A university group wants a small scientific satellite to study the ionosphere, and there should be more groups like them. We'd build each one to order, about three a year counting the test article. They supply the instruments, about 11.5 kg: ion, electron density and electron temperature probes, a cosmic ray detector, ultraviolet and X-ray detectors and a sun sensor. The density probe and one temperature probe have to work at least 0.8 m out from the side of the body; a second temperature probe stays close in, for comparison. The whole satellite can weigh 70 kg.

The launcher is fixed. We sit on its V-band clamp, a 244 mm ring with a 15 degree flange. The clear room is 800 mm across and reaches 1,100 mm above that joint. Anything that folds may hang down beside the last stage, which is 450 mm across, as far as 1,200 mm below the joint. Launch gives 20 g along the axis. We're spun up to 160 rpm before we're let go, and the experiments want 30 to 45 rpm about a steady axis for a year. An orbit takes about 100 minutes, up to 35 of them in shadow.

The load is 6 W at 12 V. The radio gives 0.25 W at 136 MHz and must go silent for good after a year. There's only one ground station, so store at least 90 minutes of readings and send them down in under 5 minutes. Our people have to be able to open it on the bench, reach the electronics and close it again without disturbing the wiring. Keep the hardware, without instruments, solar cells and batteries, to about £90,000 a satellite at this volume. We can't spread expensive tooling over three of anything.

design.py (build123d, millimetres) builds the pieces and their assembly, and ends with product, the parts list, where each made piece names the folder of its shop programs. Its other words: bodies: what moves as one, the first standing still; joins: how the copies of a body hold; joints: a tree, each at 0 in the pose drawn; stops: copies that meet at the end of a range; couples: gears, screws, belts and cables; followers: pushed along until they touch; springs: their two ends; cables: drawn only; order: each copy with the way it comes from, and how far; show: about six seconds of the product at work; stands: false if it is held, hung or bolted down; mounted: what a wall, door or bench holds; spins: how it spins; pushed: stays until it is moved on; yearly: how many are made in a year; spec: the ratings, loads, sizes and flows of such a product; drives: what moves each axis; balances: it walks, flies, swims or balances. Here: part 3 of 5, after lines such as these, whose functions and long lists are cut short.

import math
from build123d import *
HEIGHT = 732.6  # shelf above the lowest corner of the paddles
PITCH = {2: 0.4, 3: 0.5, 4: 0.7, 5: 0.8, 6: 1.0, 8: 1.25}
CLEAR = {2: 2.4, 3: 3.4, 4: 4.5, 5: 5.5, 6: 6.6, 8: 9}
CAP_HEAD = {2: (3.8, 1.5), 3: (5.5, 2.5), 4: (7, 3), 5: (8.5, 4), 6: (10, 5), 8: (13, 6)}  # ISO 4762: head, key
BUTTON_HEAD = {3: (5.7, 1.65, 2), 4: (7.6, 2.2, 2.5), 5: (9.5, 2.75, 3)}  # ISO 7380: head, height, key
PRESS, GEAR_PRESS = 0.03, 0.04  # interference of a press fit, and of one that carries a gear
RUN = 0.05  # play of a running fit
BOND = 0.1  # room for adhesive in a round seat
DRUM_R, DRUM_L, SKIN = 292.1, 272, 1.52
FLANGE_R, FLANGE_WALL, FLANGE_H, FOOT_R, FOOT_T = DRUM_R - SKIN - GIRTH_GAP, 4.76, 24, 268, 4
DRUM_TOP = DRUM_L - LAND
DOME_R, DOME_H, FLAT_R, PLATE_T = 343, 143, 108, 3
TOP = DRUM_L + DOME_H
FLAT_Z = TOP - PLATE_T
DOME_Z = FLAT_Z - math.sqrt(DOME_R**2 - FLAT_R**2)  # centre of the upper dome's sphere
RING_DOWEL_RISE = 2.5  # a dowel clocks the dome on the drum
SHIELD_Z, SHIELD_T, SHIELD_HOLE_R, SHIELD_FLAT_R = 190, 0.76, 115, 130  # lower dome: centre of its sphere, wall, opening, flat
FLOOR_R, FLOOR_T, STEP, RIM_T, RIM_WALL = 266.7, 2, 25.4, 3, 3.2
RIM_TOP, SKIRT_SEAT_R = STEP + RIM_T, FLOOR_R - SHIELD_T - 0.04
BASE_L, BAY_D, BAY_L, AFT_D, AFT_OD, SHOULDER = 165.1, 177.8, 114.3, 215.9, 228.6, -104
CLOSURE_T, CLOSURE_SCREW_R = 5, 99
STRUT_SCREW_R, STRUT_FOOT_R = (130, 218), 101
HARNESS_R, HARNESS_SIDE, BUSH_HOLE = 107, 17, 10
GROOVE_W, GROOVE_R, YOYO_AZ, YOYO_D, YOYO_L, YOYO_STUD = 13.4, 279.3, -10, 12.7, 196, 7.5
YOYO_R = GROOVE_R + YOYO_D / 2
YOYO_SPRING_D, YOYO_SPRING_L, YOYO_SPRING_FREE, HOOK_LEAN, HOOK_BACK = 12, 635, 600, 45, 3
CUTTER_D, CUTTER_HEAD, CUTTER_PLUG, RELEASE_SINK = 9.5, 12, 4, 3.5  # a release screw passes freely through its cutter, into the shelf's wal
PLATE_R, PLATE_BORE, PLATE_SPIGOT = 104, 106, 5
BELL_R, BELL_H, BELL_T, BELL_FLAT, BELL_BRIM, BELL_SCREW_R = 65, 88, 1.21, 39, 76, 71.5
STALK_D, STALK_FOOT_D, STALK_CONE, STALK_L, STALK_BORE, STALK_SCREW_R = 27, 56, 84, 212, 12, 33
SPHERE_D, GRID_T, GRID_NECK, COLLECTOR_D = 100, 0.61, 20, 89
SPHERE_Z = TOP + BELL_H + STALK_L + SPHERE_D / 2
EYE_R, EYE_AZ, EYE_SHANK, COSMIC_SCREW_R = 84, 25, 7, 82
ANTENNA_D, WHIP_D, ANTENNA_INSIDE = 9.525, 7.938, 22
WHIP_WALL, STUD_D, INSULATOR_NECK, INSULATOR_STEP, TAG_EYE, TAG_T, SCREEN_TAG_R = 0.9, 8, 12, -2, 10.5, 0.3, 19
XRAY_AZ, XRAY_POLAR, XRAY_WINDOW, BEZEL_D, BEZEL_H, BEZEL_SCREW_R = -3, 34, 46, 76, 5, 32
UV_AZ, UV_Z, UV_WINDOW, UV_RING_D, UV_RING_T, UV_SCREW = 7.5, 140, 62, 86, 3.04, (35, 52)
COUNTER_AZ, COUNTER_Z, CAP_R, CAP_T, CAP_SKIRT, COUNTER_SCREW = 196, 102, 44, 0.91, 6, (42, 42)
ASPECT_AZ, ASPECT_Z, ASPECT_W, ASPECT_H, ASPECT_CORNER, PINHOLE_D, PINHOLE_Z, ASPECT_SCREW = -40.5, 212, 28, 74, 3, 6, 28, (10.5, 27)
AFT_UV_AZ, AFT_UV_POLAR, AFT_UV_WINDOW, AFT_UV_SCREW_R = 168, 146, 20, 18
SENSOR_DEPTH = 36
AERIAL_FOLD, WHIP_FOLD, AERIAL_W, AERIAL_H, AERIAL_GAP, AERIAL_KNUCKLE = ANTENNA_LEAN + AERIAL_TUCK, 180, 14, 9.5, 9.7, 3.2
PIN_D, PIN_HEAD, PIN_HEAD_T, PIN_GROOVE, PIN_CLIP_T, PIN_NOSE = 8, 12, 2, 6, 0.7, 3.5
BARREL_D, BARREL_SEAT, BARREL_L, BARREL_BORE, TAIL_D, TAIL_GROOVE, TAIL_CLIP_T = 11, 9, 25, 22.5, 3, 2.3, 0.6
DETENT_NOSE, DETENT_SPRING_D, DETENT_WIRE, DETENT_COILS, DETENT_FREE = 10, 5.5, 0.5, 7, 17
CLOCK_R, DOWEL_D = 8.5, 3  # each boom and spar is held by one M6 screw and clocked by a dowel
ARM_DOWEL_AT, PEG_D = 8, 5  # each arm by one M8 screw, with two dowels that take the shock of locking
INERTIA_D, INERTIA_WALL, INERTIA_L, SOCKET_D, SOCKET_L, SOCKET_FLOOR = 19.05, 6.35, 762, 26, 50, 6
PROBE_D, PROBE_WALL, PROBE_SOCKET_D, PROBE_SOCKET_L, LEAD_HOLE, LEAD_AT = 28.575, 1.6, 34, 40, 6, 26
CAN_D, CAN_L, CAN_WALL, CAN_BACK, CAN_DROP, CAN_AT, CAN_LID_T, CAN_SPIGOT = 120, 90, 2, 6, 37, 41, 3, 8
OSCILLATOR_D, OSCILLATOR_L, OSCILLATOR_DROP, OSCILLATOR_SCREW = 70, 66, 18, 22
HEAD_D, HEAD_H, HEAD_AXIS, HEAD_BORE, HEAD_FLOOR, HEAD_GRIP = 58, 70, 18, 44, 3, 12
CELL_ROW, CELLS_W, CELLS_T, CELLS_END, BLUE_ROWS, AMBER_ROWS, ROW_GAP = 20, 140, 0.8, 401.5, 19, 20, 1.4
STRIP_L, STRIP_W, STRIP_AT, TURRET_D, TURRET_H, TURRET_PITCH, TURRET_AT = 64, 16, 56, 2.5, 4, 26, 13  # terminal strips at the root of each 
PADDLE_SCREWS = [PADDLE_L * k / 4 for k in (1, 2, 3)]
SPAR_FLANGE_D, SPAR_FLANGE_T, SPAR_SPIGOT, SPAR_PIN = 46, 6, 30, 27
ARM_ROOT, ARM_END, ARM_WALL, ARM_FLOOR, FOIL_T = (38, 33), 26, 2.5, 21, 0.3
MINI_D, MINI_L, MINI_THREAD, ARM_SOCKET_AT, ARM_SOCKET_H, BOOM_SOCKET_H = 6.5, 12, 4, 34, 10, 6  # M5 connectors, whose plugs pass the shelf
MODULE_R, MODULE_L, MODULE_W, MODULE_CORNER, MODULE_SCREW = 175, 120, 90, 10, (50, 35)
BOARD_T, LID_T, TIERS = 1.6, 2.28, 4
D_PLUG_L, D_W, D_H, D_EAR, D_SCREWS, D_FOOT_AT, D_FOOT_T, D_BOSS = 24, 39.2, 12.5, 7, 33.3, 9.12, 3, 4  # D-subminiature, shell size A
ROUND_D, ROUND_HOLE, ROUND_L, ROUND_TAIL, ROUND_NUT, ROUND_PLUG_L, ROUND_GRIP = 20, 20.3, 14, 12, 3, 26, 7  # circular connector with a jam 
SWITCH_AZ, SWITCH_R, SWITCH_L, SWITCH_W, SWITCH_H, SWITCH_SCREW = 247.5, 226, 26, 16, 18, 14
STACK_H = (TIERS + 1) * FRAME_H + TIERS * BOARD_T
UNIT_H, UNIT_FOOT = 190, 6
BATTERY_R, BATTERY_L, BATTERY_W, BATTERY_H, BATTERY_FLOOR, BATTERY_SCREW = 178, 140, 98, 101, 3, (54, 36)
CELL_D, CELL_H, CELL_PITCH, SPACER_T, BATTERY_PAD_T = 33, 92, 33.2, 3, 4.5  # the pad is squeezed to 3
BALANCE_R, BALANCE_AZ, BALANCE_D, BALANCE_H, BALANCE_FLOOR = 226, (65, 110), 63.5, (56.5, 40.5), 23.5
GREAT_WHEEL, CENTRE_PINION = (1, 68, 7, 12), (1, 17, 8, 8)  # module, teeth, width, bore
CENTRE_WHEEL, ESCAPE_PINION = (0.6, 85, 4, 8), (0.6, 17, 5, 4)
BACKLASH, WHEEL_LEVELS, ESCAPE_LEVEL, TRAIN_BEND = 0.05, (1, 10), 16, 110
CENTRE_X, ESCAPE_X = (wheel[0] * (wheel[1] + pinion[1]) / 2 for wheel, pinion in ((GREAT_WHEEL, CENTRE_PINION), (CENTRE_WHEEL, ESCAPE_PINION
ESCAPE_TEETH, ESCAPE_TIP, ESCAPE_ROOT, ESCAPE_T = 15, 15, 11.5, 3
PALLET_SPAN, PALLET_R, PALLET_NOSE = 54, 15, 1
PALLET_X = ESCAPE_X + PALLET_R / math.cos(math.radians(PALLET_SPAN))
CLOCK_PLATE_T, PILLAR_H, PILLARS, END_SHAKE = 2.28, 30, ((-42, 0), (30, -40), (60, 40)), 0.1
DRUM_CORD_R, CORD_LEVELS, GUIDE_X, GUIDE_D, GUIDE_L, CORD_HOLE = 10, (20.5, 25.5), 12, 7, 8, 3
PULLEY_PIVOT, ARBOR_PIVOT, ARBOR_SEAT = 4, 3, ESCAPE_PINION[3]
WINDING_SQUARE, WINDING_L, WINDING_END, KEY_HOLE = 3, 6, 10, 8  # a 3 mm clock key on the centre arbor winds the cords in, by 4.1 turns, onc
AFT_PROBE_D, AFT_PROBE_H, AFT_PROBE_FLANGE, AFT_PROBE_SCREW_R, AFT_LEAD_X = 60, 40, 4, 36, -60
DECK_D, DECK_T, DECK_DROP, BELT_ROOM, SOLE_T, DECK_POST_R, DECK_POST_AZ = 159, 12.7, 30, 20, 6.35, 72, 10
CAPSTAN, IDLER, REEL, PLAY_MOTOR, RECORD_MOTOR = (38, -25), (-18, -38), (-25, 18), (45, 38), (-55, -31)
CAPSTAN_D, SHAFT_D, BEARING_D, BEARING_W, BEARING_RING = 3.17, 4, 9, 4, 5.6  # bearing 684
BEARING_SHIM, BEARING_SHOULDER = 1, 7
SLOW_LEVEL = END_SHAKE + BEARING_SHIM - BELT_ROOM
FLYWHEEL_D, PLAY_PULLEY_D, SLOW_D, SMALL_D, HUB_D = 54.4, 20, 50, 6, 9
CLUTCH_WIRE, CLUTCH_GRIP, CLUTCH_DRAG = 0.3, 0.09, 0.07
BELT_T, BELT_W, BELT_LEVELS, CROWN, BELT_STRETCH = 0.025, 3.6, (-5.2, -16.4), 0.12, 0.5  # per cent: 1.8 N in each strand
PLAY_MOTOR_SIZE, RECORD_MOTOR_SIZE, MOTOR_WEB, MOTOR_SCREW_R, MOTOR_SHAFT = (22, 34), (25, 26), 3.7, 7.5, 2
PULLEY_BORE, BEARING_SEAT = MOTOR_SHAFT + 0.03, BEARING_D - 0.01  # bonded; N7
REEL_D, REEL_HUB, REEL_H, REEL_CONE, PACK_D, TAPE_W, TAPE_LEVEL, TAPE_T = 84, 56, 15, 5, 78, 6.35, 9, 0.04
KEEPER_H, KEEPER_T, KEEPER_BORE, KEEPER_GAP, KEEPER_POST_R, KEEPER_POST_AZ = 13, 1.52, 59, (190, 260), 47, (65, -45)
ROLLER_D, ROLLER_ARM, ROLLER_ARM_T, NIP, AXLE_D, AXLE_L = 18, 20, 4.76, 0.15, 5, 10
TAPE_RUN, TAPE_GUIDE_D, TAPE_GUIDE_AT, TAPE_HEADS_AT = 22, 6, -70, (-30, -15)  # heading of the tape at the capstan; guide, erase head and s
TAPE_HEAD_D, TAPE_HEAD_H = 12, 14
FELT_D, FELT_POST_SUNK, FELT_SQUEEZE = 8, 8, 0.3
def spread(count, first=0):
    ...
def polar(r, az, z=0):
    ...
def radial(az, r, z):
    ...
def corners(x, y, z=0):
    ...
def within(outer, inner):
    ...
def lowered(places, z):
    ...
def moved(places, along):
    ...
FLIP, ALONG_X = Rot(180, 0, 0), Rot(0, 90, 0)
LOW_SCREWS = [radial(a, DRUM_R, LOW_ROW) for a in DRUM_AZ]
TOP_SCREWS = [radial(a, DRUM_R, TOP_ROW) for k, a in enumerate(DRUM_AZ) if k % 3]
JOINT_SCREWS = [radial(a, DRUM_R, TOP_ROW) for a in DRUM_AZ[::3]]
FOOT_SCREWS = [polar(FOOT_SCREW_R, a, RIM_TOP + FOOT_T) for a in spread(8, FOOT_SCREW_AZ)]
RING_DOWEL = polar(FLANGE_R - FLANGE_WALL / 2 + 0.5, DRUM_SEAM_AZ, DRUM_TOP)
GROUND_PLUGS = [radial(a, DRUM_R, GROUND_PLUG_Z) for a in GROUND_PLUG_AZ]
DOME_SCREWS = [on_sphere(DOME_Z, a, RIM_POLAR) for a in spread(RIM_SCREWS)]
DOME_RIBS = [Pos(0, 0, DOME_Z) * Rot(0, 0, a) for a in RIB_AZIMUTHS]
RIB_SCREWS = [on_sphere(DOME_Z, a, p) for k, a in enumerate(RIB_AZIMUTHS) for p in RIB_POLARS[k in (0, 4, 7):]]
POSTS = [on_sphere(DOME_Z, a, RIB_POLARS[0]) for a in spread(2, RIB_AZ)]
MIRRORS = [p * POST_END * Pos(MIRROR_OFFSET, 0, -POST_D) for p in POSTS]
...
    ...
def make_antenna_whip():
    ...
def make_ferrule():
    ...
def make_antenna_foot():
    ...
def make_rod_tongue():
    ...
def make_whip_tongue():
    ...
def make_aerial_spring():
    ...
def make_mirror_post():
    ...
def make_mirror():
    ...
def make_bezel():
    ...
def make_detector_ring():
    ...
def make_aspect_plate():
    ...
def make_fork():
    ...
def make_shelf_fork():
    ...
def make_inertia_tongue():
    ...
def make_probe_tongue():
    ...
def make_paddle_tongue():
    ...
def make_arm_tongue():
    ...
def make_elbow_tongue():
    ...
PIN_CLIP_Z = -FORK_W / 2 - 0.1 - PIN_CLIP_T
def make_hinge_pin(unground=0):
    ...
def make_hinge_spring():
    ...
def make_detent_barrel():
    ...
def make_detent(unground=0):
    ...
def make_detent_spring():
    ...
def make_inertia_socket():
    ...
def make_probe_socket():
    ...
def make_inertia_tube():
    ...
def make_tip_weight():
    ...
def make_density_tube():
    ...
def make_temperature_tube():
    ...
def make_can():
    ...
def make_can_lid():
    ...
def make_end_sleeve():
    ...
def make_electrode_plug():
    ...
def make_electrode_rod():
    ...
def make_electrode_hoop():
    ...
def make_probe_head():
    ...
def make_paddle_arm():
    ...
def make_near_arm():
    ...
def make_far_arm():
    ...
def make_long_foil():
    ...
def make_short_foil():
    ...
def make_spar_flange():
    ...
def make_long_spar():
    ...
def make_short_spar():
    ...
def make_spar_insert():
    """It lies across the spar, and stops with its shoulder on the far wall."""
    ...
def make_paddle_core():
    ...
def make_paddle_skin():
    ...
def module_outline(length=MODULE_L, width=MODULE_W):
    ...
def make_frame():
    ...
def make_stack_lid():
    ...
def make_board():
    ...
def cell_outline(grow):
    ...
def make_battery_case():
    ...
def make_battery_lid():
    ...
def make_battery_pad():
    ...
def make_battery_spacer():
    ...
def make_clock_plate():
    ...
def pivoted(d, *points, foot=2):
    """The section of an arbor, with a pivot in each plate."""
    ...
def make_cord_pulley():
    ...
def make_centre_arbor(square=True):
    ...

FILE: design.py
def make_arbor():
    seat_r, start = (ARBOR_SEAT + PRESS) / 2, WHEEL_LEVELS[1] - 0.5
    collar, end = start + ESCAPE_PINION[2], ESCAPE_LEVEL + ESCAPE_T + 1
    with BuildPart() as arbor:
        revolve(pivoted(ARBOR_PIVOT, (seat_r - 0.1, 0), (seat_r - 0.1, start - 1), (seat_r, start), (seat_r, collar), (3, collar), (3, ESCAPE_LEVEL), (seat_r, ESCAPE_LEVEL), (seat_r, end),
                        (seat_r - 0.1, end + 1)), Axis.Z)
    return arbor.part


def make_gear(module, teeth, width, bore):
    with BuildPart() as gear:
        extrude(gear_outline(module, teeth), width, dir=(0, 0, 1))
        drill([Pos(0, 0, width)], bore, width + 1)
    return gear.part


def make_great_wheel():
    return make_gear(*GREAT_WHEEL)


def make_centre_pinion():
    return make_gear(*CENTRE_PINION)


def make_centre_wheel():
    return make_gear(*CENTRE_WHEEL)


def make_escape_pinion():
    return make_gear(*ESCAPE_PINION)


def make_escape_wheel():
    star = [tuple(polar(ESCAPE_ROOT if k % 2 else ESCAPE_TIP + 0.25, a).position)[:2] for k, a in enumerate(spread(2 * ESCAPE_TEETH))]
    with BuildPart() as wheel:
        extrude(outline(*star, rounds={k: 0.85 if k % 2 else 0.4 for k in range(len(star))}), ESCAPE_T)
        drill([Pos(0, 0, ESCAPE_T)], ARBOR_SEAT, ESCAPE_T + 1)
    return wheel.part


def make_pallet():
    """An anchor whose two noses the star wheel drives in turn; its broad wings are the inertia that sets the speed."""
    nose = Pos(ESCAPE_X - PALLET_X, 0) * polar(PALLET_R, PALLET_SPAN)
    sharp = PALLET_NOSE / math.sin(math.radians(20))
    flank = 9 * math.tan(math.radians(20))
    half = [(-6, 6), *[tuple((nose * Pos(x, y)).position)[:2] for x, y in ((9 - sharp, -flank), (-sharp, 0), (9 - sharp, flank))], (-8, 27), (7, 27)]
    with BuildPart() as pallet:
        extrude(outline(*half, *[(x, -y) for x, y in half[::-1]], rounds={0: 2, 1: 2, 2: PALLET_NOSE, 4: 2, 5: 3, 6: 3, 7: 2, 9: PALLET_NOSE, 10: 2, 11: 2}), ESCAPE_T)
        drill([Pos(0, 0, ESCAPE_T)], ARBOR_SEAT, ESCAPE_T + 1)
    return pallet.part


def make_cord_guide():
    r, bore = (GUIDE_D + 2 * PRESS) / 2, CORD_HOLE / 2
    with BuildPart() as guide:
        revolve(section((bore + 0.75, 0), (r - 0.4, 0), (r, 0.8), (r, GUIDE_L), (bore + 0.75, GUIDE_L), (bore, GUIDE_L - 0.75), (bore, 0.75)), Axis.Z)
    return guide.part


# ---- Tape recorder

RECORDER_WAY = Pos(22, 56, DECK_T)  # for the aft probe's lead

def make_deck():
    with BuildPart() as deck:
        rod(DECK_D, DECK_T)
        tap(DECK_POSTS + SOLE_POSTS, 4, 9)
        for place, (d, _) in zip(MOTORS, (PLAY_MOTOR_SIZE, RECORD_MOTOR_SIZE)):
            drill([place * Pos(0, 0, DECK_T - MOTOR_WEB)], d + 0.5, DECK_T - MOTOR_WEB)
            drill([place], 6.1, MOTOR_WEB + 1)
            drill(within([place], MOTOR_SCREWS), CLEAR[2], MOTOR_WEB + 0.5)
        drill([Pos(*xy) * FLIP for xy in (CAPSTAN, IDLER)], BEARING_SEAT, BEARING_W)
        drill([Pos(*xy) * FLIP for xy in (CAPSTAN, IDLER)], BEARING_SHOULDER, DECK_T + 1)
        drill([Pos(*REEL, DECK_T), ROLLER * Pos(ROLLER_ARM, 0)], 4, DECK_T + 1)  # M4
        drill([TAPE_GUIDE, *TAPE_HEADS, *KEEPER_POSTS], 3, DECK_T + 1)  # M3
        drill([ROLLER], 7, DECK_T + 1)
        drill([RECORDER_WAY], LEAD_HOLE, DECK_T + 1)
        drill(FELT_POSTS, DOWEL_D, FELT_POST_SUNK + 0.5, point=True)
    return deck.part


def make_sole_plate():
    with BuildPart() as plate:
        rod(DECK_D, SOLE_T, -SOLE_T)
        drill([p * FLIP for p in SOLE_POSTS], CLEAR[4], SOLE_T + 1)
        drill([Pos(*xy) for xy in (CAPSTAN, IDLER)], BEARING_SEAT, BEARING_W)
        drill([Pos(*xy) for xy in (CAPSTAN, IDLER)], BEARING_SHOULDER, SOLE_T + 1)
        drill(lowered([RECORDER_WAY], DECK_T), LEAD_HOLE, SOLE_T + 1)
    return plate.part


def make_capstan():
    journal, low, collar = SHAFT_D / 2, END_SHAKE - BELT_ROOM - BEARING_W, SLOW_LEVEL + BEARING_W
    with BuildPart() as shaft:
        revolve(section((0, low), (journal - 0.3, low), (journal, low + 0.3), (journal, collar), (2.7, collar), (3.1, collar + 1), (3.1, -11.5), (2.5 + PRESS / 2, -11.5), (2.5 + PRESS / 2, -0.5), (2.35, 0),
                        (journal, 0), (journal, BEARING_W), (CAPSTAN_D / 2, BEARING_W + 1), (CAPSTAN_D / 2, DECK_T + 13), (0, DECK_T + 13)), Axis.Z)
    return shaft.part


def crowned(d, low, high, belt):
    """A rim that keeps its belt in the middle."""
    return (d / 2 - CROWN, low), (d / 2, belt - 1.1), (d / 2, belt + 1.1), (d / 2 - CROWN, high)


def make_flywheel():
    hub = (HUB_D + CLUTCH_GRIP) / 2  # the clutch spring grips this hub, and drags on the slow pulley's
    with BuildPart() as wheel:
        revolve(section((2.5, -11.5), (hub, -11.5), (hub, -8.4), *crowned(FLYWHEEL_D, -8.4, -1.4, BELT_LEVELS[0]), (2.5, -1.4)), Axis.Z)
    return wheel.part


def make_slow_pulley():
    hub, seat_r, bore, shoulder = (HUB_D + CLUTCH_DRAG) / 2, BEARING_SEAT / 2, BEARING_SHOULDER / 2, SLOW_LEVEL + BEARING_W
    with BuildPart() as pulley:
        revolve(section((seat_r, SLOW_LEVEL), *crowned(SLOW_D, SLOW_LEVEL, shoulder + 1, BELT_LEVELS[1]), (hub, shoulder + 1), (hub, -11.6), (bore, -11.6), (bore, shoulder), (seat_r, shoulder)), Axis.Z)
    return pulley.part


def make_idler():
    journal, low = SHAFT_D / 2, -BELT_ROOM + END_SHAKE
    with BuildPart() as idler:
        revolve(section((0, low - BEARING_W), (journal - 0.3, low - BEARING_W), (journal, low - BEARING_W + 0.3), (journal, low), (2.7, low), (2.7, -19), (SMALL_D / 2, -19), (SMALL_D / 2, -7.5),
                        *crowned(SLOW_D, -7.5, -2.9, BELT_LEVELS[0]), (2.7, -2.9), (2.7, 0), (journal, 0), (journal, BEARING_W - 0.3), (journal - 0.3, BEARING_W), (0, BEARING_W)), Axis.Z)
    return idler.part


def make_motor_pulley(d):
    with BuildPart() as pulley:
        rod(d, 5.4, BELT_LEVELS[0] - 2.7)
        drill([Location()], PULLEY_BORE, 10)
    return pulley.part


def make_playback_pulley():
    return make_motor_pulley(PLAY_PULLEY_D)


def make_record_pulley():
    return make_motor_pulley(SMALL_D)


def make_reel():
    """One flange carries the endless pack; the innermost turn leaves it by climbing the hub's cone."""
    r, hub, floor, shoulder = REEL_D / 2, REEL_HUB / 2, TAPE_LEVEL - TAPE_W / 2, BEARING_SHIM + 2 * BEARING_W
    seat_r, bore = BEARING_SEAT / 2, 3.8
    with BuildPart() as reel:
        revolve(section((seat_r, BEARING_SHIM), (8, BEARING_SHIM), (8, floor - 3), (r, floor - 3), (r, floor), (hub, floor), (hub - REEL_CONE, REEL_H), (bore, REEL_H), (bore, shoulder), (seat_r, shoulder)), Axis.Z)
        drill([polar(15.5, a, REEL_H) for a in spread(8, 22.5)], 10, REEL_H)
    return reel.part


def make_tape_keeper():
    """It stands over the pack, and is open where the tape crosses."""
    with BuildPart() as keeper:
        with BuildSketch():
            Circle(REEL_D / 2)
            with Locations(*KEEPER_EARS):
                with Locations((-4, 0)):
                    SlotCenterToCenter(8, 8)
            Circle(KEEPER_BORE / 2, mode=Mode.SUBTRACT)
            add(outline((0, 0), *[tuple(polar(REEL_D, a).position)[:2] for a in KEEPER_GAP]), mode=Mode.SUBTRACT)
        extrude(amount=KEEPER_T)
        drill(moved(KEEPER_EARS, KEEPER_T), CLEAR[3], KEEPER_T + 1)
    return keeper.part


def make_roller_arm():
    with BuildPart() as arm:
        with BuildSketch():
            with Locations((-ROLLER_ARM / 2, 0)):
                SlotCenterToCenter(ROLLER_ARM, 12)
        extrude(amount=-ROLLER_ARM_T)
        drill([Location()], CLEAR[4], ROLLER_ARM_T + 1)
        drill([Pos(-ROLLER_ARM, 0)], 4, ROLLER_ARM_T + 1)  # M4
    return arm.part


# ---- Bought parts and the experimenters' units


def make_cap_screw(d, length):
    head, key = CAP_HEAD[d]
    with BuildPart() as screw:
        revolve(section((0, -length), (0.39 * d, -length), (d / 2, 0.12 * d - length), (d / 2, 0), (head / 2, 0), (head / 2, 0.9 * d), (0.45 * head, d), (0, d)), Axis.Z)
        extrude(hexagon(key, d), -0.55 * d, mode=Mode.SUBTRACT)
    return screw.part


def make_button_screw(d, length):
    head, height, key = BUTTON_HEAD[d]
    with BuildPart() as screw:
        revolve(section((0, -length), (0.39 * d, -length), (d / 2, 0.12 * d - length), (d / 2, 0), (head / 2, 0), (head / 2, 0.15 * height), (0.62 * key, height, -0.6 * head), (0, height)), Axis.Z)
        extrude(hexagon(key, height), -0.6 * height, mode=Mode.SUBTRACT)
    return screw.part


def make_sunk_screw(d, length):
    with BuildPart() as screw:
        revolve(section((0, -length), (0.4 * d, -length), (d / 2, 0.1 * d - length), (d / 2, -0.62 * d), (1.12 * d, 0), (0, 0)), Axis.Z)
        extrude(hexagon(BUTTON_HEAD[d][2], 0), -0.4 * d, mode=Mode.SUBTRACT)
    return screw.part


def make_nut():
    with BuildPart() as nut:
        extrude(hexagon(5.5, 0), 2.4)
        rod(3, 2.4, mode=Mode.SUBTRACT)
    return nut.part


def make_dowel(length, d=DOWEL_D):
    with BuildPart() as dowel:
        rod(d, length)
        chamfer(dowel.edges().filter_by(GeomType.CIRCLE), 0.1 * d)
    return dowel.part


def make_clip(groove, outside, thickness):
    with BuildPart() as clip:
        with BuildSketch():
            Circle(outside / 2)
            Circle(groove / 2, mode=Mode.SUBTRACT)
            Polygon((0, 0.42 * groove), (-outside, 0.55 * groove), (-outside, -0.55 * groove), (0, -0.42 * groove), align=None, mode=Mode.SUBTRACT)
        extrude(amount=thickness)
    return clip.part


def make_standoff(d, length, flats):
    with BuildPart() as standoff:
        rod(1.18 * flats, length)
        chamfer(standoff.edges().filter_by(GeomType.CIRCLE), 0.08 * flats)
        with BuildSketch():
            RegularPolygon(flats / 2, 6, major_radius=False, rotation=30)
        extrude(amount=length, mode=Mode.INTERSECT)
        rod(d, 2 * d, length - 2 * d, Mode.SUBTRACT)
        rod(d - 1.3 * PITCH[d], 1.5 * PITCH[d], -1.5 * PITCH[d])
        rod(d, 2 * d - 1.5 * PITCH[d], -2 * d)
        chamfer(standoff.edges().group_by(Axis.Z)[0], 0.6 * PITCH[d])
    return standoff.part


def make_axle():
    with BuildPart() as screw:
        revolve(section((0, -7), (2, -7), (2, 0), (AXLE_D / 2, 0), (AXLE_D / 2, AXLE_L), (4.5, AXLE_L), (4.5, AXLE_L + 4), (0, AXLE_L + 4)), Axis.Z)
        extrude(hexagon(2.5, AXLE_L + 4), -2.5, mode=Mode.SUBTRACT)
    return screw.part


def make_eye_bolt():
    with BuildPart() as bolt:
        revolve(section((0, -EYE_SHANK), (2.5, -EYE_SHANK), (2.5, 0), (7, 0), (7, 2.5), (2, 6), (0, 6)), Axis.Z)
        with Locations(Pos(0, 0, 15) * Rot(90, 0, 0)):
            Torus(9.5, 2.5)
    return bolt.part


def make_bush(hole, length):
    r, flange = (hole - BOND / 2) / 2, 0.65 * hole
    with BuildPart() as bush:
        revolve(section((r - 1, -length), (r, -length), (r, 0), (flange, 0), (flange, 1), (r - 1, 1)), Axis.Z)
    return bush.part


def make_solder_tag():
    with BuildPart() as tag:
        with BuildSketch():
            Circle(2.75)
            SlotCenterPoint((TAG_EYE / 2, 0), (TAG_EYE, 0), 3)
            Circle(1.6, mode=Mode.SUBTRACT)
            with Locations((TAG_EYE, 0)):
                Circle(0.7, mode=Mode.SUBTRACT)
        extrude(amount=TAG_T)
    return tag.part


def make_solar_cells(rows):
    with BuildPart() as cells:  # origin on its outer end
        with BuildSketch():
            with Locations((-rows * CELL_ROW / 2, 0)):
                Rectangle(rows * CELL_ROW, CELLS_W)
                with GridLocations(CELL_ROW, 0, rows - 1, 1):
                    Rectangle(ROW_GAP, CELLS_W - 4, mode=Mode.SUBTRACT)
        extrude(amount=CELLS_T)
    return cells.part


def make_terminal_strip():
    with BuildPart() as strip:  # origin on the edge that meets the module's tabs
        Box(STRIP_W, STRIP_L, CELLS_T, align=(Align.MAX, Align.CENTER, Align.MIN))
        with Locations((-TURRET_AT, 0)):
            with GridLocations(0, TURRET_PITCH, 1, 3):
                Cylinder(TURRET_D / 2, TURRET_H, align=(Align.CENTER, Align.CENTER, Align.MIN))
    return strip.part


def make_battery():
    with BuildPart() as pack:
        extrude(cell_outline(0.2), CELL_H)
    return pack.part


def d_shell():
    return outline((-11.6, 2.2), (11.6, 2.2), (12.6, 10.3), (-12.6, 10.3), on=Plane.YZ, rounds=dict.fromkeys(range(4), 2))


def make_d_socket():
    with BuildPart() as socket:
        Box(D_H, D_W, D_H, align=(Align.MIN, Align.CENTER, Align.MIN))
        extrude(d_shell(), -6)
        drill(JACK_SCREWS, 3, 6)
        with Locations(*[p * Pos(0.4, 0) for p in SOCKET_FEET]):
            Box(7, 7, D_H, align=(Align.CENTER, Align.CENTER, Align.MIN), mode=Mode.SUBTRACT)
        drill(SOCKET_FEET, 3.2, D_FOOT_T + 1)
    return socket.part


def make_d_plug():
    hood = D_SCREWS / 2 - 3.2
    with BuildPart() as plug:
        half = [(0, D_W / 2), (-D_EAR, D_W / 2), (-D_EAR, hood), (-D_PLUG_L, hood)]
        extrude(outline(*half, *[(x, -y) for x, y in half[::-1]]), D_H)
        extrude(d_shell(), -6.2, mode=Mode.SUBTRACT)
        drill(moved(JACK_SCREWS, D_EAR), CLEAR[3], D_EAR + 1)
    return plug.part


def make_round_socket():
    with BuildPart() as socket:  # origin on the face of its flange
        rod(ROUND_D, ROUND_L)
        rod(ROUND_D + 6, 2, -2)
        rod(ROUND_D - 2, ROUND_TAIL, -ROUND_TAIL)
        drill([Pos(0, 0, ROUND_L)], ROUND_D - 4, 6)
    return socket.part


def make_jam_nut():
    with BuildPart() as nut:
        extrude(hexagon(ROUND_D + 4, 0), ROUND_NUT)
        rod(ROUND_D, ROUND_NUT, mode=Mode.SUBTRACT)
    return nut.part


def make_round_plug():
    r, bore, end = ROUND_D / 2 + 2.5, ROUND_D / 2, ROUND_PLUG_L - ROUND_GRIP
    with BuildPart() as plug:  # origin on the socket's mouth
        revolve(section((0, -5), (bore - 2.1, -5), (bore - 2.1, 0), (bore, 0), (bore, -ROUND_GRIP), (r, -ROUND_GRIP), (r, 5), (r - 3, 6), (r - 3, end - 2), (r - 5, end), (0, end)), Axis.Z)
    return plug.part


def make_mini_plug():
    with BuildPart() as plug:  # origin on the socket's mouth
        revolve(section((0, -MINI_THREAD), (2.5, -MINI_THREAD), (2.5, 0), (MINI_D / 2, 0), (MINI_D / 2, MINI_L - 4), (2, MINI_L), (0, MINI_L)), Axis.Z)
    return plug.part


def make_arm_socket():
    with BuildPart() as socket:
        Box(12, 10, ARM_SOCKET_H - 4, align=(Align.CENTER, Align.CENTER, Align.MIN))
        rod(MINI_D + 1, ARM_SOCKET_H)
        drill([Pos(0, 0, ARM_SOCKET_H)], 5, MINI_THREAD + 1)
    return socket.part


def make_panel_socket(bore, depth, length):
    """A small socket for a bonded seat, with its mouth on top or, at a negative depth, below."""
    with BuildPart() as socket:
        rod(LEAD_HOLE - BOND / 2, length, -length)
        rod(MINI_D + 1, BOOM_SOCKET_H)
        drill([Pos(0, 0, BOOM_SOCKET_H) if depth > 0 else Pos(0, 0, -length) * FLIP], bore, abs(depth))
    return socket.part


def make_spin_switch():
    with BuildPart() as switch:
        with BuildSketch():
            RectangleRounded(SWITCH_L, 2 * SWITCH_SCREW + 12, 3)
        extrude(amount=UNIT_FOOT)
        Box(SWITCH_L, SWITCH_W, SWITCH_H, align=(Align.CENTER, Align.CENTER, Align.MIN))
        drill(moved(SWITCH_SCREWS, UNIT_FOOT), CLEAR[5], UNIT_FOOT + 1)
    return switch.part


def make_experiment_unit():
    with BuildPart() as unit:
        extrude(module_outline(), UNIT_H)
        with Locations(*corners(MODULE_L / 2, MODULE_W / 2, UNIT_FOOT)):
            Box(34, 34, UNIT_H, align=(Align.CENTER, Align.CENTER, Align.MIN), mode=Mode.SUBTRACT)
        drill(corners(*MODULE_SCREW, UNIT_FOOT), CLEAR[5], UNIT_FOOT + 1)
        extrude(UNIT_SOCKET * d_shell(), -6)
        drill(within([UNIT_SOCKET], JACK_SCREWS), 3, 6)
    return unit.part


def make_cosmic_ray_unit():
    with BuildPart() as unit:
        revolve(section((0, -86), (86, -86), (86, 0), (25, 0), (25, 44 - leg(46, 25)), (46, 44, -46), (0, 90, -46)), Axis.Z)
        drill(lowered(COSMIC_SCREWS, TOP), 4, 9)
        drill([polar(42, EYE_AZ)], 8, 87)
    return unit.part


def make_ion_collector():
    with BuildPart() as collector:
        r, stem = COLLECTOR_D / 2, (STALK_BORE - BOND) / 2
        revolve(section((0, -72), (stem, -72), (stem, -leg(r, stem)), (r, 0, -r), (0, r, -r)), Axis.Z)
    return collector.part


def make_drum_sensor(nose, reach, spot, screws, cap=False):
    with BuildPart() as sensor:
        add(drum_wall(DRUM_R - SKIN - 6, DRUM_R - SKIN - 0.02))
        with BuildSketch(Plane.XY.offset(10)):
            RectangleRounded(2 * spot[1] + 12, 2 * spot[0] + 12, 6)
        extrude(amount=-30, mode=Mode.INTERSECT)
        rod(60, SENSOR_DEPTH - 4, -SENSOR_DEPTH)
        if cap:
            rod(2 * CAP_R + 1, CAP_SKIRT, -CAP_SKIRT, Mode.SUBTRACT)
        rod(nose, 9 + reach, -9)
        drill(screws, 4, 9)
    return sensor.part


def make_uv_detector():
    return make_drum_sensor(UV_WINDOW - 1, -1, UV_SCREW, UV_SCREWS)


def make_side_counter():
    return make_drum_sensor(2 * (CAP_R - CAP_T) - BOND, 0, COUNTER_SCREW, COUNTER_SCREWS, cap=True)


def make_aspect_sensor():
    with BuildPart() as sensor:
        add(drum_wall(DRUM_R - SENSOR_DEPTH, DRUM_R - SKIN - 0.02))
        Box(2 * PINHOLE_Z + 7, ASPECT_W + 4, 3 * SENSOR_DEPTH, mode=Mode.INTERSECT)
        with Locations(*moved(PINHOLES, -0.5)):
            Cylinder(PINHOLE_D / 2 - 0.2, 2 * SKIN, align=(Align.CENTER, Align.CENTER, Align.MAX))
        drill(ASPECT_SCREWS, 3, 11)
    return sensor.part


def make_dome_sensor(wall, d, nose, screws):
    inner = DOME_R - wall - 0.02
    with BuildPart() as sensor:
        revolve(section((0, -0.5), (nose / 2, -0.5), (nose / 2, leg(inner, nose / 2) - DOME_R), (d / 2, leg(inner, d / 2) - DOME_R, inner), (d / 2, -12), (d / 2 - 10, -12), (d / 2 - 10, -SENSOR_DEPTH), (0, -SENSOR_DEPTH)), Axis.Z)
        drill(screws, 3, 16)
    return sensor.part


def make_xray_counter():
    return make_dome_sensor(SKIN, BEZEL_D, XRAY_WINDOW - 1, BEZEL_SCREWS)


def make_aft_uv_detector():
    return make_dome_sensor(SHIELD_T, 2 * AFT_UV_SCREW_R + 10, AFT_UV_WINDOW - 1, AFT_UV_SCREWS)


def make_aft_probe():
    with BuildPart() as probe:
        rod(2 * AFT_PROBE_SCREW_R + 10, AFT_PROBE_FLANGE, -CLOSURE_T - AFT_PROBE_FLANGE)
        rod(AFT_PROBE_D, AFT_PROBE_H, -CLOSURE_T - AFT_PROBE_H)
        drill(AFT_PROBE_SCREWS, CLEAR[3], AFT_PROBE_FLANGE + 1)
        drill([Pos(CENTRE_X, 0, -CLOSURE_T)], KEY_HOLE + 1, AFT_PROBE_FLANGE + 1)
    return probe.part


def make_boom_probe():
    with BuildPart() as probe:
        revolve(section((0, -24), ((HEAD_BORE - BOND) / 2, -24), ((HEAD_BORE - BOND) / 2, 0), (HEAD_BORE / 2 + 3, 0), (HEAD_BORE / 2 + 3, 1.5), (10, 1.5), (10, 2.5), (0, 2.5)), Axis.Z)
    return probe.part


def make_oscillator():
    with BuildPart() as unit:
        with Locations((OSCILLATOR_DROP, 0, -CAN_SPIGOT)):
            Cylinder(OSCILLATOR_D / 2, OSCILLATOR_L, align=(Align.CENTER, Align.CENTER, Align.MAX))
        drill(moved(OSCILLATOR_SCREWS, -CAN_LID_T - CAN_SPIGOT), 4, 11)
    return unit.part


def make_cutter():
    with BuildPart() as cutter:  # it goes in from below, and plugs into the socket above it
        rod(CUTTER_HEAD, 2, -STEP / 2 - 2)
        rod(CUTTER_D, STEP - 0.1, -STEP / 2)
        rod(CUTTER_PLUG, 5, STEP / 2 - 0.1)
        drill([radial(0, CUTTER_D / 2, 0)], CLEAR[3], CUTTER_D + 1)
    return cutter.part


def make_yoyo_spring():
    with BuildPart() as spring:
        with BuildSketch(Plane.XZ.rotated((0, 0, YOYO_START))):
            with Locations((YOYO_R, 0)):
                Circle(YOYO_SPRING_D / 2)
        revolve(axis=Axis.Z, revolution_arc=YOYO_WRAP)
        drill([YOYO_HOOK * Pos(0, 0, YOYO_D)], PEG_D + 0.2, 2 * YOYO_D)
        with Locations(YOYO_END):
            Cylinder(2.5, 2 * YOYO_STUD)
    return spring.part


def make_motor(d, length):
    with BuildPart() as case:
        rod(d, length)
        rod(6, 1.5, -1.5)
        rod(MOTOR_SHAFT + RUN, 12, -2, Mode.SUBTRACT)
        drill(moved(MOTOR_SCREWS, -MOTOR_WEB), 2, 4)
    return case.part


def make_motor_shaft():
    with BuildPart() as shaft:
        rod(MOTOR_SHAFT, 21.8, -12)
    return shaft.part


def tangent(a, b, d_a, d_b):
    """The direction, from either centre, in which a band lies that runs from wheel a to wheel b and turns left round both."""
    return math.degrees(math.atan2(b[1] - a[1], b[0] - a[0]) - math.acos((d_a - d_b) / (2 * math.dist(a, b))))


def on_rim(centre, d, angle):
    return tuple((Pos(*centre) * polar(d / 2, angle)).position)[:2]


def make_belt(a, b, d_a, d_b, z):
    """A flat loop round two pulleys."""
    out, home = tangent(a, b, d_a, d_b), tangent(b, a, d_b, d_a)
    heading = math.degrees(math.atan2(b[1] - a[1], b[0] - a[0]))

    def loop(grow):
        big, small = d_a + 2 * grow, d_b + 2 * grow
        return outline(on_rim(a, big, home), (*on_rim(a, big, heading + 180), -big / 2), (*on_rim(a, big, out), -big / 2),
                       on_rim(b, small, out), (*on_rim(b, small, heading), -small / 2), (*on_rim(b, small, home), -small / 2), on=Plane.XY.offset(z))

    with BuildPart() as belt:
        extrude(loop(BELT_T), BELT_W / 2, both=True)
        extrude(loop(0), BELT_W / 2, both=True, mode=Mode.SUBTRACT)
    return belt.part


def make_tape_loop():
    """The tape's way outside the pack: from the innermost turn up the cone and over the pack, past guide, heads and capstan, and back round the outermost turns."""
    guide, roller = (tuple(p.position)[:2] for p in (TAPE_GUIDE, ROLLER))
    inner, squeezed, low = REEL_HUB - 0.2, ROLLER_D - 2 * (NIP + TAPE_T), TAPE_LEVEL - TAPE_W / 2
    leaves, heads, returns = tangent(REEL, guide, inner, TAPE_GUIDE_D), TAPE_RUN - 90, tangent(roller, REEL, squeezed, PACK_D)
    start, end = (Pos(*on_rim(centre, d, leaves)) for centre, d in ((REEL, inner), (guide, TAPE_GUIDE_D)))
    span = math.dist(start.position, end.position)
    climb = [Pos(*REEL) * polar(inner / 2, leaves - 25 * (4 - k), low + rise) * Rot(0, -lean, 0) for k, (rise, lean) in enumerate(((1, 0), (2.5, 10), (4.2, 22), (5.8, 34), (6.9, 45)))]
    over = [start * Rot(0, 0, leaves) * Pos(0, share * span, low + rise) * Rot(0, -lean, 0) for share, rise, lean in ((0.25, 7.4, 55), (0.5, 6.9, 50), (0.75, 3, 25), (1, 0, 0))]

    def strand(grow):
        wraps = ((guide, TAPE_GUIDE_D + 2 * grow, leaves, heads), (roller, squeezed + 2 * grow, heads, returns))
        return [p for centre, d, a, b in wraps for p in (on_rim(centre, d, a), (*on_rim(centre, d, b), -d / 2))] + [on_rim(REEL, PACK_D + 2 * grow, returns)]

    inside, outside = strand(0), strand(TAPE_T)
    back_again = [(*p[:2], *[-r for r in before[2:]]) for before, p in zip([(0, 0)] + outside[::-1], outside[::-1])]
    with BuildPart() as tape:
        with BuildSketch(Plane.XY.offset(low)):
            add(outline(*inside, *back_again))
            with Locations(REEL):
                Circle(PACK_D / 2 + 2 * TAPE_T)
                Circle(PACK_D / 2, mode=Mode.SUBTRACT)
        extrude(amount=TAPE_W)
        loft([place * section((0, 0), (TAPE_T, 0), (TAPE_T, TAPE_W), (0, TAPE_W)) for place in climb + over])
    return tape.part


def make_tape_guide():
    r, low, high = TAPE_GUIDE_D / 2, TAPE_LEVEL - TAPE_W / 2 - 0.3, TAPE_LEVEL + TAPE_W / 2 + 0.6
    with BuildPart() as guide:
        revolve(section((0, -6), (1.5, -6), (1.5, 0), (r + 1, 0), (r + 1, low), (r, low), (r, high), (r + 1, high), (r + 1, high + 1), (0, high + 1)), Axis.Z)
    return guide.part


def make_tape_head():
    with BuildPart() as head:
        rod(TAPE_HEAD_D, TAPE_HEAD_H)
        rod(3, 6, -6)
    return head.part


# ---- Places of the remaining copies

SAT = Pos(0, 0, HEIGHT)
LIMB_ENDS = INERTIA_BOOMS + PROBE_BOOMS + SPARS  # where a socket or flange is screwed on
CLOCK_DOWELS = moved([p * Pos(CLOCK_R, 0, 0) for p in INERTIA_BOOMS + PROBE_BOOMS] + [s * SPAR_DOWEL for s in SPARS], -6)
ARM_DOWELS = moved([hinge * p for hinge, limb in zip(ROOT_HINGES, LIMBS) for p in arm_dowels(limb)], -8)
INSERTS = [spar * Pos(0, 0, neck + x) * ALONG_X for spar, neck in zip(SPARS, NECKS) for x in PADDLE_SCREWS]
TAGS = [p * FLIP for p in moved(ANTENNAS, -ANTENNA_INSIDE)] + within(MOUNTS, [SCREEN_TAG])
AERIAL_PINS = within(AERIAL_HINGES, [Pos(0, -AERIAL_W / 2) * Rot(-90, 0, 0)])
BOOM_PINS = within(INERTIA_BOOMS, [radial(az, -12, z) for az, z in TUBE_PINS])
SPAR_PINS = within(SPARS, [radial(90, -11, SPAR_PIN)])
BOOM_SOCKETS = within(PROBE_BOOMS, [radial(-90, PROBE_SOCKET_D / 2, LEAD_AT)])
ARM_SOCKETS = within(ARMS, [Pos(ARM_SOCKET_AT, 0, ARM_END - ARM_WALL) * FLIP])
LIMB_PLUGS = moved(BOOM_SOCKETS, BOOM_SOCKET_H) + moved(ARM_SOCKETS, ARM_SOCKET_H)
CUTTER_SOCKETS = moved(CUTTERS, STEP / 2 + RIM_T + FOOT_T)
DRUM_SAG = DRUM_R - SKIN - leg(DRUM_R - SKIN, ROUND_D / 2 + 3)  # a flat flange meets the drum at its rim
ROUND_SOCKETS = moved(LOOMS, -LID_T) + moved(GROUND_PLUGS, -SKIN - DRUM_SAG)
ROUND_PLUGS = moved(ROUND_SOCKETS, ROUND_L)
RECORDER_BUSHES = [DECK * RECORDER_WAY, DECK * RECORDER_WAY * Pos(0, 0, -DECK_T - BELT_ROOM - SOLE_T) * FLIP]
CABLE_BUSHES = [*within(BATTERIES, [BATTERY_PORT]), CLOSURE * Pos(AFT_LEAD_X, 0), DENSITY * radial(0, PROBE_D / 2, CAN_LEAD_AT), Pos(0, 0, FLOOR_T), *HARNESS_WAYS]
SHELF_SCREWS = STRUT_SCREWS + within(INERTIA_HINGES, HANGER_BOLTS)
SKIN_PLACES = within(PADDLES, FACES)
CELL_PLACES = within(SKIN_PLACES, WINGS)
CAN_LID = CAN * Pos(0, 0, CAN_L)
DECK_TOP = DECK * Pos(0, 0, DECK_T)
SOLE = DECK * Pos(0, 0, -BELT_ROOM)
CENTRE, ESCAPE, PALLET = (CLOCK * TRAIN * Pos(x, 0) for x in (0, ESCAPE_X, PALLET_X))
FELTS = within([DECK], FELT_POSTS)
PILLAR_PLACES = [CLOCK * Pos(*xy) for xy in PILLARS]
RECORDER_SCREWS = moved(within([DECK], DECK_POSTS), DECK_DROP + FLOOR_T) + moved(within([DECK], SOLE_POSTS), BELT_ROOM + SOLE_T)
REEL_AXLE, ROLLER_AXLE = DECK_TOP * Pos(*REEL), DECK * ROLLER * Pos(0, 0, ROLLER_ARM_T)
STACK_BOLTS = within(STACK_PLACES, corners(*MODULE_SCREW, STACK_H + LID_T))
UNIT_BOLTS = within(UNITS, corners(*MODULE_SCREW, UNIT_FOOT)) + within([SPIN_SWITCH], moved(SWITCH_SCREWS, UNIT_FOOT))
BATTERY_BOLTS = within(BATTERIES, corners(*BATTERY_SCREW, BATTERY_H + LID_T))
D_PLACES = [place * SOCKET for _, place in BOARDS] + within(UNITS, [UNIT_SOCKET])
RIB_NAMES = ["Mirror rib-1", "Dome rib-1", "Dome rib-2", "Dome rib-3", "Mirror rib-2", "Dome rib-4", "Dome rib-5", "Short rib-1"]


def placed(piece, places):
    return [SAT * place * piece for place in places]


def boards(kind):
    return [place for name, place in BOARDS if name == kind]


if __name__ == "__main__":
    board = make_board()
    assembly = Compound(children=[
        SAT * make_shelf(),  # Shelf-1
        SAT * make_base(),  # Base-1

        *placed(make_cap_screw(3, 10), BASE_SCREWS),  # Base screw
        *placed(make_probe_strut(), STRUTS[:2]),  # Probe strut
        *placed(make_paddle_strut(), STRUTS[2:4]),  # Paddle strut
        SAT * STRUTS[4] * make_near_strut(),  # Near strut-1
        SAT * STRUTS[5] * make_far_strut(),  # Far strut-1
        *placed(make_sunk_screw(5, 16), SHELF_SCREWS),  # Shelf screw
        *placed(make_strut_shim(), within(STRUTS, [Pos(STRUT_FOOT_R, 0, SHOULDER)])),  # Strut shim
        *placed(make_cap_screw(5, 16), STRUT_FEET),  # Strut screw
        SAT * make_despin_housing(),  # De-spin housing-1
        *placed(make_cutter(), CUTTERS),  # Cutter
        *placed(make_panel_socket(CUTTER_PLUG + RUN, -5.5, RIM_T + FOOT_T), CUTTER_SOCKETS),  # Cutter socket
        *placed(make_yoyo_weight(), YOYOS),  # Yo-yo weight
        *placed(make_yoyo_spring(), YOYOS),  # Yo-yo spring
        *placed(make_dowel(HOOK_L, PEG_D), moved(within(YOYOS, [YOYO_HOOK]), -HOOK_SUNK)),  # Yo-yo hook
        *placed(make_button_screw(3, 25), RELEASE_SCREWS),  # Release screw
        SAT * make_lower_dome(),  # Lower dome-1
        *placed(make_button_screw(3, 5), SHIELD_SCREWS),  # Lower dome screw
        SAT * AFT_UV * make_aft_uv_detector(),  # Aft UV detector-1
        *placed(make_button_screw(3, 6), within([AFT_UV], AFT_UV_SCREWS)),  # Aft UV screw
        SAT * Pos(0, 0, -BASE_L) * make_separation_ring(),  # Separation ring-1
        *placed(make_sunk_screw(4, 10), SEPARATION_SCREWS),  # Separation screw
        SAT * Pos(0, 0, RIM_TOP) * make_drum(),  # Drum-1
        SAT * Pos(0, 0, RIM_TOP) * make_lower_flange(),  # Lower flange-1
        SAT * Pos(0, 0, DRUM_TOP) * make_upper_flange(),  # Upper flange-1
        SAT * RING_DOWEL * Pos(0, 0, RING_DOWEL_RISE - 10) * make_dowel(10),  # Ring dowel-1
        *placed(make_button_screw(4, 6), LOW_SCREWS + TOP_SCREWS + SENSOR_SCREWS),  # Drum screw
        *placed(make_button_screw(4, 12), JOINT_SCREWS),  # Joint screw
        *placed(make_cap_screw(4, 16), FOOT_SCREWS),  # Flange screw
        SAT * UV * make_uv_detector(),  # UV detector-1
        SAT * UV * make_detector_ring(),  # Detector ring-1
        SAT * COUNTER * make_side_counter(),  # Side counter-1
        SAT * COUNTER * make_counter_cap(),  # Counter cap-1
        SAT * ASPECT * make_aspect_sensor(),  # Aspect sensor-1
        SAT * ASPECT * make_aspect_plate(),  # Aspect plate-1
        *placed(make_button_screw(3, 8), within([ASPECT], ASPECT_SCREWS)),  # Aspect screw
        SAT * Pos(0, 0, DOME_Z) * make_upper_dome(),  # Upper dome-1
        SAT * Pos(0, 0, DRUM_L) * make_dome_ring(),  # Dome ring-1
        *placed(make_mirror_rib(), DOME_RIBS[::4]),  # Mirror rib
        *placed(make_dome_rib(), [p for k, p in enumerate(DOME_RIBS[:-1]) if k % 4]),  # Dome rib
        SAT * DOME_RIBS[-1] * make_short_rib(),  # Short rib-1
        *placed(make_button_screw(3, 8), DOME_SCREWS + RIB_SCREWS + within(MOUNTS, MOUNT_SCREWS)),  # Dome screw
        SAT * Pos(0, 0, FLAT_Z - SKIN) * make_hat(),  # Hat-1
        SAT * Pos(0, 0, TOP) * make_instrument_plate(),  # Instrument plate-1
        *placed(make_button_screw(4, 10), HAT_SCREWS),  # Hat screw
        *placed(make_eye_bolt(), EYES),  # Lifting eye
        SAT * Pos(0, 0, FLAT_Z - PLATE_SPIGOT) * make_cosmic_ray_unit(),  # Cosmic ray unit-1
        *placed(make_button_screw(4, 16), COSMIC_SCREWS),  # Cosmic ray screw
        SAT * Pos(0, 0, TOP) * make_bell(),  # Bell-1
        *placed(make_button_screw(3, 8), BELL_SCREWS + STALK_SCREWS),  # Bell screw
        *placed(make_nut(), moved(STALK_SCREWS, -3 - BELL_T - 2.4)),  # Stalk nut
        SAT * Pos(0, 0, TOP + BELL_H) * make_stalk(),  # Stalk-1
        SAT * Pos(0, 0, TOP + BELL_H + GRID_FOOT) * make_grid_bush(),  # Grid bush-1
        SAT * Pos(0, 0, SPHERE_Z) * FLIP * make_lower_grid(),  # Lower grid-1
        SAT * Pos(0, 0, SPHERE_Z) * make_upper_grid(),  # Upper grid-1
        SAT * Pos(0, 0, SPHERE_Z) * make_ion_collector(),  # Ion collector-1
        *placed(make_antenna_mount(), MOUNTS),  # Antenna mount
        *placed(make_insulator(), ANTENNAS),  # Insulator
        *placed(make_antenna_foot(), AERIAL_HINGES[:4]),  # Antenna foot
        *placed(make_rod_tongue(), AERIAL_HINGES[:4]),  # Rod tongue
        *placed(make_antenna_rod(), moved(ANTENNAS, ROD_FROM)),  # Antenna rod
        *placed(make_solder_tag(), TAGS),  # Solder tag
        *placed(make_button_screw(3, 6), moved(TAGS, TAG_T)),  # Tag screw
        *placed(make_ferrule(), AERIAL_HINGES[4:]),  # Ferrule
        *placed(make_whip_tongue(), AERIAL_HINGES[4:]),  # Whip tongue
        *placed(make_antenna_whip(), moved(ANTENNAS, WHIP_FROM)),  # Antenna whip
        *placed(make_aerial_spring(), AERIAL_HINGES),  # Aerial spring
        *placed(make_dowel(AERIAL_W), AERIAL_PINS),  # Aerial pin
        *placed(make_mirror_post(), POSTS),  # Mirror post
        *placed(make_mirror(), MIRRORS),  # Mirror
        SAT * XRAY * make_xray_counter(),  # X-ray counter-1
        SAT * XRAY * make_bezel(),  # Bezel-1
        *placed(make_button_screw(3, 12), within([XRAY], BEZEL_SCREWS)),  # Bezel screw
        *placed(make_shelf_fork(), HINGES[:2]),  # Shelf fork
        *placed(make_fork(), HINGES[2:]),  # Fork
        *placed(make_cap_screw(6, 16), within(HINGES[2:], FORK_BOLTS)),  # Fork screw
        *placed(make_inertia_tongue(), HINGES[:2]),  # Inertia tongue
        *placed(make_probe_tongue(), HINGES[2:4]),  # Probe tongue
        *placed(make_paddle_tongue(), HINGES[4:6]),  # Paddle tongue
        *placed(make_arm_tongue(), HINGES[6:8]),  # Arm tongue
        *placed(make_elbow_tongue(), HINGES[8:]),  # Elbow tongue
        *placed(make_hinge_spring(), HINGES),  # Hinge spring
        *placed(make_hinge_pin(), PINS),  # Hinge pin
        *placed(make_clip(PIN_GROOVE, 12, PIN_CLIP_T), moved(PINS, PIN_CLIP_Z)),  # Pin clip
        *placed(make_detent_barrel(), DETENTS),  # Detent barrel
        *placed(make_detent(), DETENTS),  # Detent
        *placed(make_detent_spring(), moved(DETENTS, DETENT_NOSE)),  # Detent spring
        *placed(make_clip(TAIL_GROOVE, 6, TAIL_CLIP_T), DETENT_CLIPS),  # Detent clip
        *placed(make_dowel(10), CLOCK_DOWELS),  # Clocking dowel
        *placed(make_cap_screw(6, 16), moved(LIMB_ENDS, SOCKET_FLOOR)),  # Limb screw
        *placed(make_inertia_socket(), INERTIA_BOOMS),  # Inertia socket
        *placed(make_inertia_tube(), moved(INERTIA_BOOMS, SOCKET_FLOOR)),  # Inertia tube
        *placed(make_tip_weight(), moved(INERTIA_BOOMS, WEIGHT_AT)),  # Tip weight
        *placed(make_dowel(24), BOOM_PINS),  # Boom pin
        *placed(make_probe_socket(), PROBE_BOOMS),  # Probe socket
        *placed(make_panel_socket(5, MINI_THREAD + 1, 4.6), BOOM_SOCKETS),  # Boom socket
        *placed(make_arm_socket(), ARM_SOCKETS),  # Arm socket
        *placed(make_mini_plug(), LIMB_PLUGS),  # Limb plug
        SAT * DENSITY * Pos(0, 0, SOCKET_FLOOR) * make_density_tube(),  # Density tube-1
        SAT * CAN * make_can(),  # Oscillator can-1
        SAT * CAN_LID * make_can_lid(),  # Can lid-1
        SAT * CAN_LID * make_oscillator(),  # Oscillator-1
        *placed(make_button_screw(4, 20), within([CAN_LID], OSCILLATOR_SCREWS)),  # Oscillator screw
        *placed(make_button_screw(3, 8), within([CAN], CAN_SCREWS) + within([PLUG], PLUG_SCREWS)),  # Boom screw
        SAT * SLEEVE * make_end_sleeve(),  # End sleeve-1
        SAT * PLUG * make_electrode_plug(),  # Electrode plug-1
        *placed(make_electrode_rod(), ROD_PLACES),  # Electrode rod
        *placed(make_electrode_hoop(), HOOPS),  # Electrode hoop
        SAT * TEMPERATURE * Pos(0, 0, SOCKET_FLOOR) * make_temperature_tube(),  # Temperature tube-1
        SAT * HEAD * make_probe_head(),  # Probe head-1
        SAT * HEAD * Pos(0, 0, HEAD_H) * make_boom_probe(),  # Boom probe-1
        *placed(make_paddle_arm(), ARMS[:2]),  # Paddle arm
        SAT * ARMS[2] * make_near_arm(),  # Near arm-1
        SAT * ARMS[3] * make_far_arm(),  # Far arm-1
        *placed(make_cap_screw(8, 30), moved(ARMS, ARM_FLOOR)),  # Arm screw
        *placed(make_dowel(16, PEG_D), ARM_DOWELS),  # Arm dowel
        *placed(make_long_foil(), ARMS[:2]),  # Long foil
        *placed(make_short_foil(), ARMS[2:]),  # Short foil
        *placed(make_spar_flange(), SPARS),  # Spar flange
        *placed(make_long_spar(), moved(SPARS[:2], SPAR_FLANGE_T)),  # Long spar
        *placed(make_short_spar(), moved(SPARS[2:], SPAR_FLANGE_T)),  # Short spar
        *placed(make_dowel(22), SPAR_PINS),  # Spar pin
        *placed(make_spar_insert(), INSERTS),  # Spar insert
        *placed(make_paddle_core(), PADDLES),  # Paddle core
        *placed(make_paddle_skin(), SKIN_PLACES),  # Paddle skin
        *placed(make_solar_cells(BLUE_ROWS), CELL_PLACES[:8]),  # Blue cells
        *placed(make_terminal_strip(), within(SKIN_PLACES[:4], STRIPS)),  # Terminal strip
        *placed(make_solar_cells(AMBER_ROWS), CELL_PLACES[8:]),  # Amber cells
        *placed(make_button_screw(4, 10), within(SKIN_PLACES, PADDLE_BOLTS)),  # Paddle screw
        *placed(make_battery_case(), BATTERIES),  # Battery case
        *placed(make_battery_spacer(), moved(BATTERIES, BATTERY_FLOOR)),  # Battery spacer
        *placed(make_battery(), moved(BATTERIES, BATTERY_FLOOR + SPACER_T)),  # Battery
        *placed(make_battery_pad(), within(BATTERIES, [Pos(8, 0, (BATTERY_FLOOR + SPACER_T + CELL_H + BATTERY_H + BATTERY_PAD_T) / 2)])),  # Battery pad
        *placed(make_battery_lid(), moved(BATTERIES, BATTERY_H)),  # Battery lid
        *placed(make_bush(BUSH_HOLE, CLOSURE_T), CABLE_BUSHES),  # Cable bush
        *placed(make_cap_screw(5, 110), BATTERY_BOLTS),  # Battery bolt
        *placed(make_frame(), within(STACK_PLACES, FRAMES)),  # Frame
        *placed(board, boards("Power")),  # Power board
        *placed(board, boards("Programmer")),  # Programmer board
        *placed(board, boards("Encoder")),  # Encoder board
        *placed(board, boards("Recorder")),  # Recorder board
        *placed(board, boards("Radio")),  # Radio board
        *placed(board, boards("Commutator")),  # Commutator board
        *placed(board, boards("Head")),  # Head board
        *placed(board, boards("Receiver")),  # Receiver board
        *placed(board, boards("Phasing")),  # Phasing board
        *placed(make_d_socket(), D_PLACES[:-2]),  # D socket
        *placed(make_cap_screw(3, 10), within(D_PLACES[:-2], SOCKET_FEET)),  # Socket screw
        *placed(make_d_plug(), D_PLACES),  # D plug
        *placed(make_cap_screw(3, 12), within(D_PLACES, moved(JACK_SCREWS, D_EAR))),  # Jack screw
        *placed(make_stack_lid(), moved(STACK_PLACES, STACK_H)),  # Stack lid
        *placed(make_cap_screw(5, 120), STACK_BOLTS),  # Stack bolt
        *placed(make_round_socket(), ROUND_SOCKETS),  # Round socket
        *placed(make_jam_nut(), LOOMS + GROUND_PLUGS),  # Jam nut
        *placed(make_round_plug(), ROUND_PLUGS[:4]),  # Loom plug
        SAT * ROUND_PLUGS[4] * make_round_plug(),  # Turn-on plug-1
        SAT * ROUND_PLUGS[5] * make_round_plug(),  # Arming plug-1
        SAT * SPIN_SWITCH * make_spin_switch(),  # Spin switch-1
        *placed(make_experiment_unit(), UNITS),  # Experiment unit
        *placed(make_cap_screw(5, 12), UNIT_BOLTS),  # Unit screw
        SAT * BALANCES[0] * make_balance_weight(),  # Balance weight-1
        SAT * BALANCES[1] * make_small_balance_weight(),  # Small balance weight-1
        *placed(make_cap_screw(5, 30), moved(BALANCES, BALANCE_FLOOR)),  # Balance screw
        SAT * TRIM * make_trim_weight(),  # Trim weight-1
        *placed(make_cap_screw(4, 40), within([TRIM], TRIM_SCREWS)),  # Trim screw
        SAT * CLOSURE * make_closure_plate(),  # Closure plate-1
        *placed(make_cap_screw(4, 12), CLOSURE_SCREWS),  # Closure screw
        SAT * CLOSURE * make_aft_probe(),  # Aft probe-1
        *placed(make_cap_screw(3, 8), within([CLOSURE], AFT_PROBE_SCREWS)),  # Aft probe screw
        *placed(make_clock_plate(), [CLOSURE, CLOCK * Pos(0, 0, PILLAR_H)]),  # Escapement plate
        *placed(make_standoff(3, PILLAR_H, 5.5), PILLAR_PLACES),  # Pillar
        *placed(make_button_screw(3, 6), moved(PILLAR_PLACES, PILLAR_H + CLOCK_PLATE_T)),  # Pillar screw
        SAT * CLOCK * make_cord_pulley(),  # Cord pulley-1
        SAT * CLOCK * Pos(0, 0, WHEEL_LEVELS[0]) * make_great_wheel(),  # Great wheel-1
        SAT * CENTRE * make_centre_arbor(),  # Centre arbor-1
        SAT * CLOCK * Pos(CENTRE_X, 0, WHEEL_LEVELS[0] - 0.5) * make_centre_pinion(),  # Centre pinion-1
        SAT * CENTRE * Pos(0, 0, WHEEL_LEVELS[1]) * make_centre_wheel(),  # Centre wheel-1
        *placed(make_arbor(), [ESCAPE, PALLET]),  # Arbor
        SAT * ESCAPE * Pos(0, 0, WHEEL_LEVELS[1] - 0.5) * make_escape_pinion(),  # Escape pinion-1
        SAT * ESCAPE * Pos(0, 0, ESCAPE_LEVEL) * make_escape_wheel(),  # Escape wheel-1
        SAT * PALLET * Pos(0, 0, ESCAPE_LEVEL) * make_pallet(),  # Pallet-1
        *placed(make_cord_guide(), GUIDES),  # Cord guide
        SAT * DECK * make_deck(),  # Deck-1
        SAT * SOLE * make_sole_plate(),  # Sole plate-1
        *placed(make_bush(LEAD_HOLE, DECK_T), RECORDER_BUSHES),  # Deck bush
        *placed(make_standoff(4, DECK_DROP, 7), within([DECK], DECK_POSTS)),  # Deck post
        *placed(make_standoff(4, BELT_ROOM, 7), within([DECK], SOLE_POSTS)),  # Sole post
        *placed(make_button_screw(4, 8), RECORDER_SCREWS[:4]),  # Deck screw
        *placed(make_button_screw(4, 12), RECORDER_SCREWS[4:]),  # Sole screw
        *placed(make_tube(BEARING_D, 1.2, BEARING_W), within([DECK], BEARINGS)),  # Bearing outer
        *placed(make_tube(BEARING_RING, (BEARING_RING - SHAFT_D) / 2, BEARING_W), within([DECK], BEARINGS)),  # Bearing inner
        *placed(make_tube(BEARING_RING, (BEARING_RING - SHAFT_D - 0.1) / 2, BEARING_SHIM), within([DECK], BEARING_SHIMS)),  # Bearing shim
        SAT * DECK * Pos(*CAPSTAN) * make_capstan(),  # Capstan-1
        SAT * DECK * Pos(*CAPSTAN) * make_flywheel(),  # Flywheel-1
        SAT * DECK * Pos(*CAPSTAN) * make_slow_pulley(),  # Slow pulley-1
        SAT * DECK * Pos(*CAPSTAN, -13.8) * make_tube(HUB_D + 2 * CLUTCH_WIRE, CLUTCH_WIRE, 5.2),  # Clutch spring-1
        SAT * DECK * Pos(*IDLER) * make_idler(),  # Idler-1
        SAT * DECK * MOTORS[0] * make_motor(*PLAY_MOTOR_SIZE),  # Playback motor-1
        SAT * DECK * MOTORS[0] * make_motor_shaft(),  # Playback rotor-1
        SAT * DECK * MOTORS[1] * make_motor(*RECORD_MOTOR_SIZE),  # Record motor-1
        SAT * DECK * MOTORS[1] * make_motor_shaft(),  # Record rotor-1
        *placed(make_cap_screw(2, 6), within(within([DECK], MOTORS), MOTOR_SCREWS)),  # Motor screw
        SAT * DECK * Pos(*PLAY_MOTOR) * make_playback_pulley(),  # Playback pulley-1
        SAT * DECK * Pos(*RECORD_MOTOR) * make_record_pulley(),  # Record pulley-1
